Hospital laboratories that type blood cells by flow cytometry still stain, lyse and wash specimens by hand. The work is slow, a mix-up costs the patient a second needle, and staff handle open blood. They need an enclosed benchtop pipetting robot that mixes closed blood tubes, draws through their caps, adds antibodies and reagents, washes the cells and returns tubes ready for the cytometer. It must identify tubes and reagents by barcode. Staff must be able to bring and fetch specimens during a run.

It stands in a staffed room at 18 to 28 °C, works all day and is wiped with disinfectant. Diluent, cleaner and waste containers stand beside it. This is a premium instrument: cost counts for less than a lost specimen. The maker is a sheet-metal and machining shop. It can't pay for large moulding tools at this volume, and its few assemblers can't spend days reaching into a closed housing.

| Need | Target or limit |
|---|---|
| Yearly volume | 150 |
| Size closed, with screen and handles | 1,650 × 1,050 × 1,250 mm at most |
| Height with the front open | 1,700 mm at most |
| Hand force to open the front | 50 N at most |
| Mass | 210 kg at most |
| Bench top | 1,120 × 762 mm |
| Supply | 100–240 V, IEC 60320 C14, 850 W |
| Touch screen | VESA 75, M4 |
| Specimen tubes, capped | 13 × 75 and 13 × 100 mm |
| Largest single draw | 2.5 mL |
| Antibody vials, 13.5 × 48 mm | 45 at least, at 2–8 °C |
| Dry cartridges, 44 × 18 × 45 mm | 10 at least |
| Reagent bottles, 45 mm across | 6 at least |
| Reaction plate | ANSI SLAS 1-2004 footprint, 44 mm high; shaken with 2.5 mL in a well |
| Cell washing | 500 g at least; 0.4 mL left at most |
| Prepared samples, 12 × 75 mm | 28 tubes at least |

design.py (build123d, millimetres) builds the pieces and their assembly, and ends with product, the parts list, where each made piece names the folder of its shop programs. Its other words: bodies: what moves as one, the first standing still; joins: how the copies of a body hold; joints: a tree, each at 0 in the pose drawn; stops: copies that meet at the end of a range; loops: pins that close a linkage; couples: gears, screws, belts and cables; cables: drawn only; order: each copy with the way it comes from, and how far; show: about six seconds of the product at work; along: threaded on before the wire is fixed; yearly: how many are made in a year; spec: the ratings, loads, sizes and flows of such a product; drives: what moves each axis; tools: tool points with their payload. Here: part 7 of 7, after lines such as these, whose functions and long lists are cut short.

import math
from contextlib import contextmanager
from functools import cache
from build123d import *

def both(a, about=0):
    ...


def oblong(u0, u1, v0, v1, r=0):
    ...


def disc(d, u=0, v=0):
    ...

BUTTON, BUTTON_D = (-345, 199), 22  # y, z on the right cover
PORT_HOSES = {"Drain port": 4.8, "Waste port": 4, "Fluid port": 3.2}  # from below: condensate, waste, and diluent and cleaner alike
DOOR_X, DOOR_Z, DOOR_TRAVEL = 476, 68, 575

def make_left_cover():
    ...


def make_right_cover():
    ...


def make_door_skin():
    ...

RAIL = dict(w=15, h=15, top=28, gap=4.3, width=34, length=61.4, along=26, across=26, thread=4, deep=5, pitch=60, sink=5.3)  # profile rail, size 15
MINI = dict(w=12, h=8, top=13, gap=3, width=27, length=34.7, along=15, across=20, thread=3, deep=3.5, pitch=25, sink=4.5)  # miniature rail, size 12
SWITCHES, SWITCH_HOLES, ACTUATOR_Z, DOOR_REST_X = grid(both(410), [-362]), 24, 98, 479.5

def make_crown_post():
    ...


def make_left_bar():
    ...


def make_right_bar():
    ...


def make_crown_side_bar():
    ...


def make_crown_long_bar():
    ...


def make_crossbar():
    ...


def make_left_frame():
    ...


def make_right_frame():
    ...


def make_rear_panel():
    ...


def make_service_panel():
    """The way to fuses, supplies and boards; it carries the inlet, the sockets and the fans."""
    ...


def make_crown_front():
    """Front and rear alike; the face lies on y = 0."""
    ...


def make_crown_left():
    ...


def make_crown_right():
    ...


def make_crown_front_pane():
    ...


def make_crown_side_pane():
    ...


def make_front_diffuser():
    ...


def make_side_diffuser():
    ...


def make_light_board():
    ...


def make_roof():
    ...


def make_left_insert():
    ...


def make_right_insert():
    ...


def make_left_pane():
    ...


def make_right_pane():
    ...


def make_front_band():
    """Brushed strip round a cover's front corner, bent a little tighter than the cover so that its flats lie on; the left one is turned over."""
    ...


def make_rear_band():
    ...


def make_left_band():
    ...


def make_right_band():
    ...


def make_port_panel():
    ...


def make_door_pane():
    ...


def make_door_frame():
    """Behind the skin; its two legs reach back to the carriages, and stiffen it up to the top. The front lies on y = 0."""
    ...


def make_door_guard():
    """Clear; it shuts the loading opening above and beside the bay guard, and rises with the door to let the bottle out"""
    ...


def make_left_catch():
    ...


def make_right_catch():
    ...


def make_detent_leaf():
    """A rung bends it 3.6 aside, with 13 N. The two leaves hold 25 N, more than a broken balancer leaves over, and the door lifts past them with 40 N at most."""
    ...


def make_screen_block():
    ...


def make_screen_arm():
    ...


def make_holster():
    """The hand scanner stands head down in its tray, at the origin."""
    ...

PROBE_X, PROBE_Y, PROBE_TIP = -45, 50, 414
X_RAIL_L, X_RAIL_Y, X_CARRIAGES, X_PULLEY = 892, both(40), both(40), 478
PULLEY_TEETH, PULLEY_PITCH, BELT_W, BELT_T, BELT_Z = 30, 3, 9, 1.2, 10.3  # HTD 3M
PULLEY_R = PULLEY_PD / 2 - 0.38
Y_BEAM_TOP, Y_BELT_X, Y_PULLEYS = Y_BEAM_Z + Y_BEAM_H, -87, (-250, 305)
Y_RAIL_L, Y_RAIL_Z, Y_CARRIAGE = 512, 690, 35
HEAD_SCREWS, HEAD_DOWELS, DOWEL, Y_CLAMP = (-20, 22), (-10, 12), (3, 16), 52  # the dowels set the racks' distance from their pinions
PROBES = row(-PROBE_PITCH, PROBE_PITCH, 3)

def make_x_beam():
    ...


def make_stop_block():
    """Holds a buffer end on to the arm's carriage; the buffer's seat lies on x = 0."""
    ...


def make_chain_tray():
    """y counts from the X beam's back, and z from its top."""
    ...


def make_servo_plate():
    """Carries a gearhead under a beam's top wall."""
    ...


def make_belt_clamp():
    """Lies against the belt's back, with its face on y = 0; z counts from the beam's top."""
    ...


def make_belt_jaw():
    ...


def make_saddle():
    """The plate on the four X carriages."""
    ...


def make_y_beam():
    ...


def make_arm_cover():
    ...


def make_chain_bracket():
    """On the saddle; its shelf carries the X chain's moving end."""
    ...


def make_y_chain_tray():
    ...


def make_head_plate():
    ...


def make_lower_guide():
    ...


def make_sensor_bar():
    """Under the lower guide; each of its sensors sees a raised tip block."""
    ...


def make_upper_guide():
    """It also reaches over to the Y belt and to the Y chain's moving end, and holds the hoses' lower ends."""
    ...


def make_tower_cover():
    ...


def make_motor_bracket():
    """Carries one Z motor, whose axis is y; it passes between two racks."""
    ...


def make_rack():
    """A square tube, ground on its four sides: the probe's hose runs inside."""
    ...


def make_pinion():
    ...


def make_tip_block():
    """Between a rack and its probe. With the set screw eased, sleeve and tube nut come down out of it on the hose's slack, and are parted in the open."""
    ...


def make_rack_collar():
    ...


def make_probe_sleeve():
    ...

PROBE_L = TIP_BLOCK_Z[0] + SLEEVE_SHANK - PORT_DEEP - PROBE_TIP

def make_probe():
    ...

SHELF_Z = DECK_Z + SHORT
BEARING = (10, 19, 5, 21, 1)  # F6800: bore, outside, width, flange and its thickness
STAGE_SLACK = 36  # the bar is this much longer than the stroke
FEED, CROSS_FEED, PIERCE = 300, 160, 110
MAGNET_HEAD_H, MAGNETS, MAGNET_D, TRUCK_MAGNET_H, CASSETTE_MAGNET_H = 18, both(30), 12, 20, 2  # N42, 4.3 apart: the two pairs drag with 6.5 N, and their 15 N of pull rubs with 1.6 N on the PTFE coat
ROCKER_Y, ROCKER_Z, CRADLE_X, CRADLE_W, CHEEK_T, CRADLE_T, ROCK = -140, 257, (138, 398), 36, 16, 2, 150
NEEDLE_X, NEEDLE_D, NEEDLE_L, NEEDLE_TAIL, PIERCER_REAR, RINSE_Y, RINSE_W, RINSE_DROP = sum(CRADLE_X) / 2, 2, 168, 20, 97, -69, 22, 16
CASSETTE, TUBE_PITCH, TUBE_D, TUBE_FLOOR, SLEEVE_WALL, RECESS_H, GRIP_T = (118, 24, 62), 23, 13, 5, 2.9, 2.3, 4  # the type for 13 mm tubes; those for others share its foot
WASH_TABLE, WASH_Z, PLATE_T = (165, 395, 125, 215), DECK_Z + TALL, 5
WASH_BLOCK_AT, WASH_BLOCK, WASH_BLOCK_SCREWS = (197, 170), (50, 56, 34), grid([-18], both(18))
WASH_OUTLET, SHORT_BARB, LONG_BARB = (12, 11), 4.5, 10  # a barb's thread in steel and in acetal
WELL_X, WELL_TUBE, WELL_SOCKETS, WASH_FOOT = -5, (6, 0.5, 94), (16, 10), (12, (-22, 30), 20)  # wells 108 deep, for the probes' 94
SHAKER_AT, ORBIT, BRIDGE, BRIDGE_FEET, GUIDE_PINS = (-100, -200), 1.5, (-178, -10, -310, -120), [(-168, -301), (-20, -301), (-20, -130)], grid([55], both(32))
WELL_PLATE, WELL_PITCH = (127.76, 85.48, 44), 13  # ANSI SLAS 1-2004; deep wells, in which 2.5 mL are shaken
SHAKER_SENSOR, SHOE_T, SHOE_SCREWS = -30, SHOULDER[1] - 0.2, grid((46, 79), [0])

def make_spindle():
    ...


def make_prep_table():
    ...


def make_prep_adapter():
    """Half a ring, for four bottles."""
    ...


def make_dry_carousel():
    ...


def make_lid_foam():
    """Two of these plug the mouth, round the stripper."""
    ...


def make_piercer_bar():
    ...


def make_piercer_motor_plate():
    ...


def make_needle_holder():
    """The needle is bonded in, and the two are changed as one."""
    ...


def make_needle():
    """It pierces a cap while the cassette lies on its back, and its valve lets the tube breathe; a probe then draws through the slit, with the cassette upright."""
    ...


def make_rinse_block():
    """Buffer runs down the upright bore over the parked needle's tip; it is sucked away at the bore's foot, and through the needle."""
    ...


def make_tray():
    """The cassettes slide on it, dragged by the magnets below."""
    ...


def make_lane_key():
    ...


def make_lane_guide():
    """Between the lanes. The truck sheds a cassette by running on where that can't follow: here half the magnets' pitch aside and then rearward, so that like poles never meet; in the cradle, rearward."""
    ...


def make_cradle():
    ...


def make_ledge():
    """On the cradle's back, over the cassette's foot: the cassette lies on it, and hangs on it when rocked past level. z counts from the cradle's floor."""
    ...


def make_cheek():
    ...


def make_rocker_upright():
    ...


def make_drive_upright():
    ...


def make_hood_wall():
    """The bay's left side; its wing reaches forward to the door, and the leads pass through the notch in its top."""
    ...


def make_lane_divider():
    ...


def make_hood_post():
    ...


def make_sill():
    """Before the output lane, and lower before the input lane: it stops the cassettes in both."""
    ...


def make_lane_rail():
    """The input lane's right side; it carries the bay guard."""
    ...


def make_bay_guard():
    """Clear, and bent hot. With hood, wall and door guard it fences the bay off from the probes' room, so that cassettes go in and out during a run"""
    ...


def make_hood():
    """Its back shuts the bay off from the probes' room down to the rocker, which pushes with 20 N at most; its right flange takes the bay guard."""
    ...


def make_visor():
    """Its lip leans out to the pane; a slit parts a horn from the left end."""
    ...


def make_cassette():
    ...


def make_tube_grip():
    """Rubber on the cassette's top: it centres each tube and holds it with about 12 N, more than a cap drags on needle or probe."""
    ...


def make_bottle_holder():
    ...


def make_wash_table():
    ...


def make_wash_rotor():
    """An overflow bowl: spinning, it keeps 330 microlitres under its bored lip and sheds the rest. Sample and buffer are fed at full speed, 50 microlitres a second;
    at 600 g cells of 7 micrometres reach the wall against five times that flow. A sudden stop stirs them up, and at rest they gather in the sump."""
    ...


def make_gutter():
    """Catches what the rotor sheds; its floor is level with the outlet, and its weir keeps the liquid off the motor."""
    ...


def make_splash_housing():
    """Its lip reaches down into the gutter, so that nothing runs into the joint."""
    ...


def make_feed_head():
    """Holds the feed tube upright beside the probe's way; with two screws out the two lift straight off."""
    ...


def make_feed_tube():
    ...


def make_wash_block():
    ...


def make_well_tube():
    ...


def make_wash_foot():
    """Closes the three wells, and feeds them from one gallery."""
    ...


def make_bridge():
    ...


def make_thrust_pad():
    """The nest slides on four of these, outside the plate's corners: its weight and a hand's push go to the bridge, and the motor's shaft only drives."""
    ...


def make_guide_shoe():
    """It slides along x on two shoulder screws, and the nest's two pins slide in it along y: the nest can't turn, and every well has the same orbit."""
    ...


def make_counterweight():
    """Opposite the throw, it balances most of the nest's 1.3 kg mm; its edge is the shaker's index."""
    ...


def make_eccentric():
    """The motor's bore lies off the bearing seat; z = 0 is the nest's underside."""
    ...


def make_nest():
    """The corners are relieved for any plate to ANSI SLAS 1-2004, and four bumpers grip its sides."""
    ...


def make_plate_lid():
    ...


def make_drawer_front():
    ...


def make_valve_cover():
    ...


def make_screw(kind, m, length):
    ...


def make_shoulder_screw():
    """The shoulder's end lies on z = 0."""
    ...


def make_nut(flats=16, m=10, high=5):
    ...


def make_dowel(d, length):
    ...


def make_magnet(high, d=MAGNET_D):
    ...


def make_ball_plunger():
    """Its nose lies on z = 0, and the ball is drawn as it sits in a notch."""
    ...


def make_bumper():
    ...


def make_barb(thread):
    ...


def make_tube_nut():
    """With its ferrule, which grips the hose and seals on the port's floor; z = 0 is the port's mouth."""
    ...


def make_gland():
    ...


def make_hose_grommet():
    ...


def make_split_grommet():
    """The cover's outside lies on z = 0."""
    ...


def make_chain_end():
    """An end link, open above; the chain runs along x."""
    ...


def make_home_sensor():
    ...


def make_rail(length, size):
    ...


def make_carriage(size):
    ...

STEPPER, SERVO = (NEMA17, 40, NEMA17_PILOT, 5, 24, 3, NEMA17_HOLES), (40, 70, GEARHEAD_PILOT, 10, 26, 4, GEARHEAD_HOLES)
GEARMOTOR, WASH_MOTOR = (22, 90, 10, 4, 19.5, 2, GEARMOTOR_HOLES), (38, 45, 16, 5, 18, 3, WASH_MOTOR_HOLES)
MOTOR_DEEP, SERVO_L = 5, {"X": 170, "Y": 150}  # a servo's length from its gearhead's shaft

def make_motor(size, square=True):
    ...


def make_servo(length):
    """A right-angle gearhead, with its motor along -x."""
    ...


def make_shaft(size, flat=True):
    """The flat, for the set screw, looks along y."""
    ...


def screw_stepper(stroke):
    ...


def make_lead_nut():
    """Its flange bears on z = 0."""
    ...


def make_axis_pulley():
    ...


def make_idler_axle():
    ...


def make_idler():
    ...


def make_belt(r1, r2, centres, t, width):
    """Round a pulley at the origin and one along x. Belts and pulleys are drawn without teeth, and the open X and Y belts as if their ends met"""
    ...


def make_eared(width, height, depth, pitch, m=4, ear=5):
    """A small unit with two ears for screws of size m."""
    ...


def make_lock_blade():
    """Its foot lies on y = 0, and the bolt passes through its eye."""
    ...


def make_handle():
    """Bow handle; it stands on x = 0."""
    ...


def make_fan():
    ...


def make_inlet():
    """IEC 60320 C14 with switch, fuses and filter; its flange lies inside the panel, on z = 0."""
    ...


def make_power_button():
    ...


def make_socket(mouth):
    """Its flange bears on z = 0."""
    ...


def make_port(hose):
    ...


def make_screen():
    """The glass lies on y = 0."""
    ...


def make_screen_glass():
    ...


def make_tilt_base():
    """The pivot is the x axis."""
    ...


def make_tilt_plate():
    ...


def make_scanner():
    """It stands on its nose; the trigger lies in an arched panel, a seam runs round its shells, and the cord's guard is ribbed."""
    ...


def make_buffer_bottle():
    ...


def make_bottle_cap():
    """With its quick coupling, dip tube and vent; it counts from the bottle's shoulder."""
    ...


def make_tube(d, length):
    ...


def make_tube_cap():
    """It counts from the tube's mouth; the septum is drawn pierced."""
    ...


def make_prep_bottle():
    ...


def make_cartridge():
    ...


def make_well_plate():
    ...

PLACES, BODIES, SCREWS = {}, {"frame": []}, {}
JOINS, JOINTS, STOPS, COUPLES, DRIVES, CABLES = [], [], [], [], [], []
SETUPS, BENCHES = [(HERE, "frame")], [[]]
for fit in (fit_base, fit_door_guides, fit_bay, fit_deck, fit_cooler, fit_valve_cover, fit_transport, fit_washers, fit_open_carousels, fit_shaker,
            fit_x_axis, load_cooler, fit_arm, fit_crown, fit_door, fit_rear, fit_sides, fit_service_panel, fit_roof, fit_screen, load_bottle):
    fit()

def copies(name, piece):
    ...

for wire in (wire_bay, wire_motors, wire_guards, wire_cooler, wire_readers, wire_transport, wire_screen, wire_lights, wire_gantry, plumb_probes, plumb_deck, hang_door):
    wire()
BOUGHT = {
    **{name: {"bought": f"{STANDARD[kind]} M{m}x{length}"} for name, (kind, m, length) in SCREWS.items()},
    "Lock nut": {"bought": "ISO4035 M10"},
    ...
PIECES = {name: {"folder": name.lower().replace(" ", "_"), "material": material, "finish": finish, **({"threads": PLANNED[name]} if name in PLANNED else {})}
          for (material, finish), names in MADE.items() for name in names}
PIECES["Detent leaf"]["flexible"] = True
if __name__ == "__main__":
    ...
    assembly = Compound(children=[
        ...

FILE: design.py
        *copies("Lid foam", make_lid_foam()),  # Lid foam
        *copies("Valve cover", make_valve_cover()),  # Valve cover
        *copies("Tray", make_tray()),  # Tray
        *copies("Piercer bar", make_piercer_bar()),  # Piercer bar
        *copies("Piercer rail", make_rail(PIERCE + STAGE_SLACK - 1, MINI)),  # Piercer rail
        *copies("Piercer carriage", make_carriage(MINI)),  # Piercer carriage
        *copies("Piercer motor plate", make_piercer_motor_plate()),  # Piercer motor plate
        *copies("Piercer motor", make_motor(screw_stepper(PIERCE))),  # Piercer motor
        *copies("Piercer motor shaft", make_shaft(screw_stepper(PIERCE), flat=False)),  # Piercer motor shaft
        *copies("Piercer nut", make_lead_nut()),  # Piercer nut
        *copies("Needle holder", make_needle_holder()),  # Needle holder
        *copies("Needle", make_needle()),  # Needle
        *copies("Rinse block", make_rinse_block()),  # Rinse block
        *copies("Hose barb", make_barb(SHORT_BARB)),  # Hose barb
        *copies("Lane key", make_lane_key()),  # Lane key
        *copies("Cradle", make_cradle()),  # Cradle
        *copies("Ledge", make_ledge()),  # Ledge
        *copies("Ball plunger", make_ball_plunger()),  # Ball plunger
        *copies("Cheek", make_cheek()),  # Cheek
        *copies("Rocker stub", make_dowel(BEARING[0], 30)),  # Rocker stub
        *copies("Rocker upright", make_rocker_upright()),  # Rocker upright
        *copies("Spindle", make_spindle()),  # Spindle
        *copies("Drive upright", make_drive_upright()),  # Drive upright
        *copies("Hood wall", make_hood_wall()),  # Hood wall
        *copies("Lane guide", make_lane_guide()),  # Lane guide
        *copies("Lane divider", make_lane_divider()),  # Lane divider
        *copies("Hood post", make_hood_post()),  # Hood post
        *copies("Sill", make_sill()),  # Sill
        *copies("Lane rail", make_lane_rail()),  # Lane rail
        *copies("Bay guard", make_bay_guard()),  # Bay guard
        *copies("Cassette sensor", make_home_sensor()),  # Cassette sensor
        *copies("Bottle holder", make_bottle_holder()),  # Bottle holder
        *copies("Cassette", make_cassette()),  # Cassette
        *copies("Cassette magnet", make_magnet(CASSETTE_MAGNET_H)),  # Cassette magnet
        *copies("Tube grip", make_tube_grip()),  # Tube grip
        *copies("Short tube", make_tube(TUBE_D, 75)),  # Short tube
        *copies("Purple cap", make_tube_cap()),  # Purple cap
        *copies("Long tube", make_tube(TUBE_D, 100)),  # Long tube
        *copies("Green cap", make_tube_cap()),  # Green cap
        *copies("Lavender cap", make_tube_cap()),  # Lavender cap
        *copies("Hood", make_hood()),  # Hood
        *copies("Visor", make_visor()),  # Visor
        *copies("Buffer bottle", make_buffer_bottle()),  # Buffer bottle
        *copies("Bottle cap", make_bottle_cap()),  # Bottle cap
        *copies("Wash table", make_wash_table()),  # Wash table
        *copies("Wash motor", make_motor(WASH_MOTOR, square=False)),  # Wash motor
        *copies("Wash motor shaft", make_shaft(WASH_MOTOR)),  # Wash motor shaft
        *copies("Wash rotor", make_wash_rotor()),  # Wash rotor
        *copies("Gutter", make_gutter()),  # Gutter
        *copies("Splash housing", make_splash_housing()),  # Splash housing
        *copies("Feed head", make_feed_head()),  # Feed head
        *copies("Feed tube", make_feed_tube()),  # Feed tube
        *copies("Wash block", make_wash_block()),  # Wash block
        *copies("Well tube", make_well_tube()),  # Well tube
        *copies("Wash foot", make_wash_foot()),  # Wash foot
        *copies("Long barb", make_barb(LONG_BARB)),  # Long barb
        *copies("Prep table", make_prep_table()),  # Prep table
        *copies("Prep adapter", make_prep_adapter()),  # Prep adapter
        *copies("Reagent bottle", make_prep_bottle()),  # Reagent bottle
        *copies("Dry carousel", make_dry_carousel()),  # Dry carousel
        *copies("Dry cartridge", make_cartridge()),  # Dry cartridge
        *copies("Bridge", make_bridge()),  # Bridge
        *copies("Thrust pad", make_thrust_pad()),  # Thrust pad
        *copies("Guide shoe", make_guide_shoe()),  # Guide shoe
        *copies("Nest", make_nest()),  # Nest
        *copies("Bumper", make_bumper()),  # Bumper
        *copies("Eccentric", make_eccentric()),  # Eccentric
        *copies("Counterweight", make_counterweight()),  # Counterweight
        *copies("Well plate", make_well_plate()),  # Well plate
        *copies("Plate lid", make_plate_lid()),  # Plate lid
        *copies("X beam", make_x_beam()),  # X beam
        *copies("Stop block", make_stop_block()),  # Stop block
        *copies("Chain tray", make_chain_tray()),  # Chain tray
        *copies("Cable gland", make_gland()),  # Cable gland
        *copies("X rail", make_rail(X_RAIL_L, RAIL)),  # X rail
        *copies("X carriage", make_carriage(RAIL)),  # X carriage
        *copies("Servo plate", make_servo_plate()),  # Servo plate
        *copies("X servo", make_servo(SERVO_L["X"])),  # X servo
        *copies("X servo shaft", make_shaft(SERVO)),  # X servo shaft
        *copies("Axis pulley", make_axis_pulley()),  # Axis pulley
        *copies("Idler axle", make_idler_axle()),  # Idler axle
        *copies("Idler", make_idler()),  # Idler
        *copies("X belt", make_belt(PULLEY_R, PULLEY_R, 2 * X_PULLEY, BELT_T, BELT_W)),  # X belt
        *copies("Belt clamp", make_belt_clamp()),  # Belt clamp
        *copies("Belt jaw", make_belt_jaw()),  # Belt jaw
        *copies("Y beam", make_y_beam()),  # Y beam
        *copies("Saddle", make_saddle()),  # Saddle
        *copies("Chain bracket", make_chain_bracket()),  # Chain bracket
        *copies("Y chain tray", make_y_chain_tray()),  # Y chain tray
        *copies("X chain", make_chain_end()),  # X chain
        *copies("Y chain", make_chain_end()),  # Y chain
        *copies("Chain end", make_chain_end()),  # Chain end
        *copies("Y rail", make_rail(Y_RAIL_L, RAIL)),  # Y rail
        *copies("Y carriage", make_carriage(RAIL)),  # Y carriage
        *copies("Y servo", make_servo(SERVO_L["Y"])),  # Y servo
        *copies("Y servo shaft", make_shaft(SERVO)),  # Y servo shaft
        *copies("Y belt", make_belt(PULLEY_R, PULLEY_R, Y_PULLEYS[1] - Y_PULLEYS[0], BELT_T, BELT_W)),  # Y belt
        *copies("Head plate", make_head_plate()),  # Head plate
        *copies("Guide dowel", make_dowel(*DOWEL)),  # Guide dowel
        *copies("Motor bracket", make_motor_bracket()),  # Motor bracket
        *copies("Probe motor", make_motor(GEARMOTOR, square=False)),  # Probe motor
        *copies("Probe motor shaft", make_shaft(GEARMOTOR)),  # Probe motor shaft
        *copies("Lower guide", make_lower_guide()),  # Lower guide
        *copies("Sensor bar", make_sensor_bar()),  # Sensor bar
        *copies("Upper guide", make_upper_guide()),  # Upper guide
        *copies("Rack", make_rack()),  # Rack
        *copies("Probe sleeve", make_probe_sleeve()),  # Probe sleeve
        *copies("Probe", make_probe()),  # Probe
        *copies("Tube nut", make_tube_nut()),  # Tube nut
        *copies("Tip block", make_tip_block()),  # Tip block
        *copies("Rack collar", make_rack_collar()),  # Rack collar
        *copies("Hose grommet", make_hose_grommet()),  # Hose grommet
        *copies("Pinion", make_pinion()),  # Pinion
        *copies("Tower cover", make_tower_cover()),  # Tower cover
        *copies("Arm cover", make_arm_cover()),  # Arm cover
        *copies("Crossbar", make_crossbar()),  # Crossbar
        *copies("Crown long bar", make_crown_long_bar()),  # Crown long bar
        *copies("Light board", make_light_board()),  # Light board
        *copies("Crown side bar", make_crown_side_bar()),  # Crown side bar
        *copies("Crown post", make_crown_post()),  # Crown post
        *copies("Left bar", make_left_bar()),  # Left bar
        *copies("Right bar", make_right_bar()),  # Right bar
        *copies("Crown front", make_crown_front()),  # Crown front
        *copies("Crown front pane", make_crown_front_pane()),  # Crown front pane
        *copies("Front diffuser", make_front_diffuser()),  # Front diffuser
        *copies("Crown left", make_crown_left()),  # Crown left
        *copies("Crown side pane", make_crown_side_pane()),  # Crown side pane
        *copies("Side diffuser", make_side_diffuser()),  # Side diffuser
        *copies("Crown right", make_crown_right()),  # Crown right
        *copies("Door skin", make_door_skin()),  # Door skin
        *copies("Door pane", make_door_pane()),  # Door pane
        *copies("Door frame", make_door_frame()),  # Door frame
        *copies("Door guard", make_door_guard()),  # Door guard
        *copies("Lock blade", make_lock_blade()),  # Lock blade
        *copies("Door actuator", make_eared(36, 13, 6, SWITCH_HOLES, 3, 3)),  # Door actuator
        *copies("Left catch", make_left_catch()),  # Left catch
        *copies("Detent leaf", make_detent_leaf()),  # Detent leaf
        *copies("Right catch", make_right_catch()),  # Right catch
        *copies("Shoulder screw", make_shoulder_screw()),  # Shoulder screw
        *copies("Rear panel", make_rear_panel()),  # Rear panel
        *copies("Service panel", make_service_panel()),  # Service panel
        *copies("Fan", make_fan()),  # Fan
        *copies("Mains inlet", make_inlet()),  # Mains inlet
        *copies("Cart socket", make_socket(disc(14))),  # Cart socket
        *copies("Network socket", make_socket(oblong(*both(6), *both(4)))),  # Network socket
        *copies("Left frame", make_left_frame()),  # Left frame
        *copies("Left cover", make_left_cover()),  # Left cover
        *copies("Front band", make_front_band()),  # Front band
        *copies("Rear band", make_rear_band()),  # Rear band
        *copies("Left pane", make_left_pane()),  # Left pane
        *copies("Left insert", make_left_insert()),  # Left insert
        *copies("Left band", make_left_band()),  # Left band
        *copies("Right frame", make_right_frame()),  # Right frame
        *copies("Right cover", make_right_cover()),  # Right cover
        *copies("Port panel", make_port_panel()),  # Port panel
        *copies("Drain port", make_port(PORT_HOSES["Drain port"])),  # Drain port
        *copies("Waste port", make_port(PORT_HOSES["Waste port"])),  # Waste port
        *copies("Fluid port", make_port(PORT_HOSES["Fluid port"])),  # Fluid port
        *copies("Port nut", make_nut()),  # Port nut
        *copies("Power button", make_power_button()),  # Power button
        *copies("Button nut", make_nut(25, BUTTON_D, 3)),  # Button nut
        *copies("Split grommet", make_split_grommet()),  # Split grommet
        *copies("Right pane", make_right_pane()),  # Right pane
        *copies("Right insert", make_right_insert()),  # Right insert
        *copies("Right band", make_right_band()),  # Right band
        *copies("Drawer front", make_drawer_front()),  # Drawer front
        *copies("Handle", make_handle()),  # Handle
        *copies("Roof", make_roof()),  # Roof
        *copies("Screen block", make_screen_block()),  # Screen block
        *copies("Screen arm", make_screen_arm()),  # Screen arm
        *copies("Holster", make_holster()),  # Holster
        *copies("Hand scanner", make_scanner()),  # Hand scanner
        *copies("Screen", make_screen()),  # Screen
        *copies("Screen glass", make_screen_glass()),  # Screen glass
        *copies("Tilt base", make_tilt_base()),  # Tilt base
        *copies("Tilt plate", make_tilt_plate()),  # Tilt plate
        *copies("Button screw M3x6", make_screw("Button", 3, 6)),  # Button screw M3x6
        *copies("Button screw M3x8", make_screw("Button", 3, 8)),  # Button screw M3x8
        *copies("Button screw M3x10", make_screw("Button", 3, 10)),  # Button screw M3x10
        *copies("Button screw M3x12", make_screw("Button", 3, 12)),  # Button screw M3x12
        *copies("Button screw M4x6", make_screw("Button", 4, 6)),  # Button screw M4x6
        *copies("Button screw M4x8", make_screw("Button", 4, 8)),  # Button screw M4x8
        *copies("Button screw M4x10", make_screw("Button", 4, 10)),  # Button screw M4x10
        *copies("Button screw M4x12", make_screw("Button", 4, 12)),  # Button screw M4x12
        *copies("Button screw M4x16", make_screw("Button", 4, 16)),  # Button screw M4x16
        *copies("Button screw M5x10", make_screw("Button", 5, 10)),  # Button screw M5x10
        *copies("Button screw M5x12", make_screw("Button", 5, 12)),  # Button screw M5x12
        *copies("Button screw M5x16", make_screw("Button", 5, 16)),  # Button screw M5x16
        *copies("Cap screw M3x8", make_screw("Cap", 3, 8)),  # Cap screw M3x8
        *copies("Cap screw M3x10", make_screw("Cap", 3, 10)),  # Cap screw M3x10
        *copies("Cap screw M3x20", make_screw("Cap", 3, 20)),  # Cap screw M3x20
        *copies("Cap screw M3x45", make_screw("Cap", 3, 45)),  # Cap screw M3x45
        *copies("Cap screw M4x12", make_screw("Cap", 4, 12)),  # Cap screw M4x12
        *copies("Cap screw M4x16", make_screw("Cap", 4, 16)),  # Cap screw M4x16
        *copies("Cap screw M4x20", make_screw("Cap", 4, 20)),  # Cap screw M4x20
        *copies("Cap screw M4x40", make_screw("Cap", 4, 40)),  # Cap screw M4x40
        *copies("Cap screw M4x45", make_screw("Cap", 4, 45)),  # Cap screw M4x45
        *copies("Cap screw M5x25", make_screw("Cap", 5, 25)),  # Cap screw M5x25
        *copies("Cap screw M5x30", make_screw("Cap", 5, 30)),  # Cap screw M5x30
        *copies("Cap screw M6x12", make_screw("Cap", 6, 12)),  # Cap screw M6x12
        *copies("Cap screw M6x30", make_screw("Cap", 6, 30)),  # Cap screw M6x30
        *copies("Cap screw M8x25", make_screw("Cap", 8, 25)),  # Cap screw M8x25
        *copies("Cap screw M10x35", make_screw("Cap", 10, 35)),  # Cap screw M10x35
        *copies("Countersunk screw M2x6", make_screw("Countersunk", 2, 6)),  # Countersunk screw M2x6
        *copies("Countersunk screw M2x8", make_screw("Countersunk", 2, 8)),  # Countersunk screw M2x8
        *copies("Countersunk screw M3x6", make_screw("Countersunk", 3, 6)),  # Countersunk screw M3x6
        *copies("Countersunk screw M3x8", make_screw("Countersunk", 3, 8)),  # Countersunk screw M3x8
        *copies("Countersunk screw M3x12", make_screw("Countersunk", 3, 12)),  # Countersunk screw M3x12
        *copies("Countersunk screw M3x16", make_screw("Countersunk", 3, 16)),  # Countersunk screw M3x16
        *copies("Countersunk screw M3x20", make_screw("Countersunk", 3, 20)),  # Countersunk screw M3x20
        *copies("Countersunk screw M3x35", make_screw("Countersunk", 3, 35)),  # Countersunk screw M3x35
        *copies("Countersunk screw M4x8", make_screw("Countersunk", 4, 8)),  # Countersunk screw M4x8
        *copies("Countersunk screw M4x10", make_screw("Countersunk", 4, 10)),  # Countersunk screw M4x10
        *copies("Countersunk screw M4x12", make_screw("Countersunk", 4, 12)),  # Countersunk screw M4x12
        *copies("Countersunk screw M4x16", make_screw("Countersunk", 4, 16)),  # Countersunk screw M4x16
        *copies("Countersunk screw M4x20", make_screw("Countersunk", 4, 20)),  # Countersunk screw M4x20
        *copies("Countersunk screw M5x16", make_screw("Countersunk", 5, 16)),  # Countersunk screw M5x16
        *copies("Countersunk screw M5x20", make_screw("Countersunk", 5, 20)),  # Countersunk screw M5x20
        *copies("Countersunk screw M5x25", make_screw("Countersunk", 5, 25)),  # Countersunk screw M5x25
        *copies("Countersunk screw M6x20", make_screw("Countersunk", 6, 20)),  # Countersunk screw M6x20
        *copies("Countersunk screw M6x45", make_screw("Countersunk", 6, 45)),  # Countersunk screw M6x45
        *copies("Countersunk screw M8x25", make_screw("Countersunk", 8, 25)),  # Countersunk screw M8x25
        *copies("Set screw M3x5", make_screw("Set", 3, 5)),  # Set screw M3x5
        *copies("Set screw M3x6", make_screw("Set", 3, 6)),  # Set screw M3x6
        *copies("Set screw M3x10", make_screw("Set", 3, 10)),  # Set screw M3x10
        *copies("Set screw M4x6", make_screw("Set", 4, 6)),  # Set screw M4x6
        *copies("Set screw M4x8", make_screw("Set", 4, 8)),  # Set screw M4x8
        *copies("Set screw M4x12", make_screw("Set", 4, 12)),  # Set screw M4x12
        *copies("Set screw M5x10", make_screw("Set", 5, 10)),  # Set screw M5x10
    ])

TO_TUBE = {"arm": NEEDLE_X - PROBE_X, "head": ROCKER_Y - PROBE_Y - PROBES[0]}
TO_PLATE = {"arm": SHAKER_AT[0] + ORBIT + WELL_PITCH / 2 - PROBE_X, "head": SHAKER_AT[1] + WELL_PITCH / 2 - PROBE_Y}
TO_WASH = {"arm": WASH_BLOCK_AT[0] + WELL_X - PROBE_X, "head": WASH_BLOCK_AT[1] - PROBE_Y}
FLOWS = [{"of": "water", "bar": 2, "in": [PROBE_X, PROBE_Y + y, PROBE_TIP + PROBE_L - 2], "out": [PROBE_X, PROBE_Y + y, PROBE_TIP + 5], "bore": 0.8} for y in PROBES]
SHOW = [
    {"move": {"antibody carousel": 90, "prep carousel": 90, "dry carousel 1": 120, "dry carousel 2": -60, "output carousel": 90, "rocker": ROCK, "truck cross": CROSS_FEED}, "seconds": 1.2},
    {"move": {"probe 2": -86, "rocker": 90}, "seconds": 0.6},
    {"move": {"syringe 2": 25, "piercer": 100}, "seconds": 1},
    {"move": {"probe 2": 0, "piercer": 0}, "seconds": 1},
    {"move": {**TO_TUBE, "rocker": 0}, "seconds": 0.8},
    {"move": {"probe 1": -195}, "seconds": 0.8},
    {"move": {"syringe 1": 20, "syringe 4": 20}, "seconds": 0.7},
    {"move": {"probe 1": 0}, "seconds": 0.8},
    {"move": {**TO_PLATE, "truck feed": -100}, "seconds": 1},
    {"move": {"probe 1": -172, "probe 2": -172}, "seconds": 0.7},
    {"move": {"syringe 1": 0, "syringe 2": 0, "syringe 4": 0, "syringe 3": 20}, "seconds": 0.9},
    {"move": {"probe 1": 0, "probe 2": 0}, "seconds": 0.7},
    {"move": {**TO_WASH, "shaker": 1080, "washer 1": 1080, "washer 2": 1080, "truck feed": 0}, "seconds": 1.2},
    {"move": {"probe 1": -172, "probe 2": -172, "probe 3": -172, "syringe 3": 0}, "seconds": 0.8},
    {"move": {"probe 1": 0, "probe 2": 0, "probe 3": 0}, "seconds": 0.8},
    {"move": {"door": DOOR_TRAVEL, "drawer runner": 200, "front drawer runner": 200, "drawer": 200}, "seconds": 1.5},
]

# Rails. Mains, 100-240 V 10 A: fused inlet to both supplies; earth to a stud on the service panel, and on to studs on bulkhead and deck.
#   Motion, 24 V 20 A: first supply, through the safety controller's two contactors to the two feeds of the upper fuse block. There is no stop button.
#     Gantry circuit (X, Y and probe servos, drive board 4): drops when the door or the drawer opens; the probe motors' brakes then hold.
#     Deck circuit (all other drives, pumps and valves): drops when the door opens, and runs on while the drawer is out.
#     The guard lock frees the door, and the latch the drawer, on request: the transfer is finished, the arm parked, the circuit dropped, and a second has passed.
#     The loading bay is fenced off by fixed guards, and a hand in it stops nothing.
#   Logic, 24 V 20 A: second supply to the lower fuse block, with a fuse and a lead each for computer, safety controller and lock, fans, cooler, screen, USB hub and bus.
#     The bus cable carries this rail to every drive's controller and encoder, so that none loses its place when a contactor drops.
#   The computer heads the CAN bus, and reads safety controller, power button, lid switch, latch switch, leak sensor and the three cassette sensors; the hub feeds seven readers, each by its own lead.
#     Two leads join it to the service panel: Ethernet for the laboratory's network, and the cart's socket with 24 V, ground and the levels of diluent, waste and condensate.
#     The bus runs at 250 kbit/s and ends in 120 ohms at the computer's port and on drive board 4, the only one whose jumper is set.
# Drive board 1: steppers and index sensors of antibody, first dry and prep carousel; its outputs feed the crown lights, whose last socket stays empty.
# Drive board 2: second dry carousel, shaker and truck feed; its output works the drawer latch.
# Drive board 3: truck cross, piercer and rocker; its outputs work the two fluid pumps.
# Drive board 4: output carousel, through a loop under the drawer; its other sockets are spare.
# On the motion rail and CAN, with drivers and encoders of their own, each from its fuse: X servo (with the X home sensor); through the X chain, Y servo (with the Y home sensor);
#   through both chains, three probe motors (each with its brake and home sensor); four syringe pumps; two wash motors; the valve manifold; the waste manifold, and from it the source manifold.
# Liquids. Pumps, valves and hose ends all lie before the bulkhead. The source manifold opens the feed pump's inlet to the buffer bottle, the diluent port or the cleaner port.
#   The pump sends it to five valves: one with a restrictor for each washer, and one each for rinse block, wash wells and syringes.
#   Syringes 1 to 3 serve a probe each, and the large one is teed into the first probe's hose.
#   The waste pump draws, a valve for each, on needle, rinse block, wash block and the washers' gutters; the sixth valve vents the needle.
#   A syringe pump's pressure sensor finds a liquid's level, and a clot.
# The controller rocks and pierces only while the cradle's sensor sees a seated tube and the truck is away, and takes no cassette while the output lane is full.
#   It moves the arm only with the cooler's lid shut, and raises the probes before it moves the arm or frees the drawer.
#   The fluid pumps stand still while the waste container is full or the cart's plug is out.
# "glue" is adhesive tape for bands, panes and diffusers, and epoxy elsewhere; set screws and the screws of what turns or shakes have thread locker
product = {
    "name": "Enclosed sample preparation robot",
    "yearly": 150,
    "pieces": {**PIECES, **BOUGHT},
    "bodies": BODIES,
    "joins": JOINS,
    "joints": JOINTS,
    "stops": STOPS,
    "couples": COUPLES,
    "loops": [{"between": ["shoe", "plate nest"], "type": "slot", "along": [0, 1, 0], "at": [SHAKER_AT[0] + ORBIT + u, SHAKER_AT[1] + v, SHELF_Z + PLATE_T + SHOE_T - 3], "axis": [0, 0, 1]} for u, v in GUIDE_PINS],
    "drives": DRIVES,
    "tools": [{"on": f"Probe-{3 - k}", "at": [PROBE_X, PROBE_Y + y, PROBE_TIP], "payload_kg": 0.003} for k, y in enumerate(PROBES)],
    "cables": CABLES,
    "order": BENCHES[0],
    "show": SHOW,
    "spec": {"grams": 187000, "size": [None, None, 1118], "volts": 230, "watts": 850, "mates": [["Tilt plate-1", "VESA 75"]], "flows": FLOWS},
}
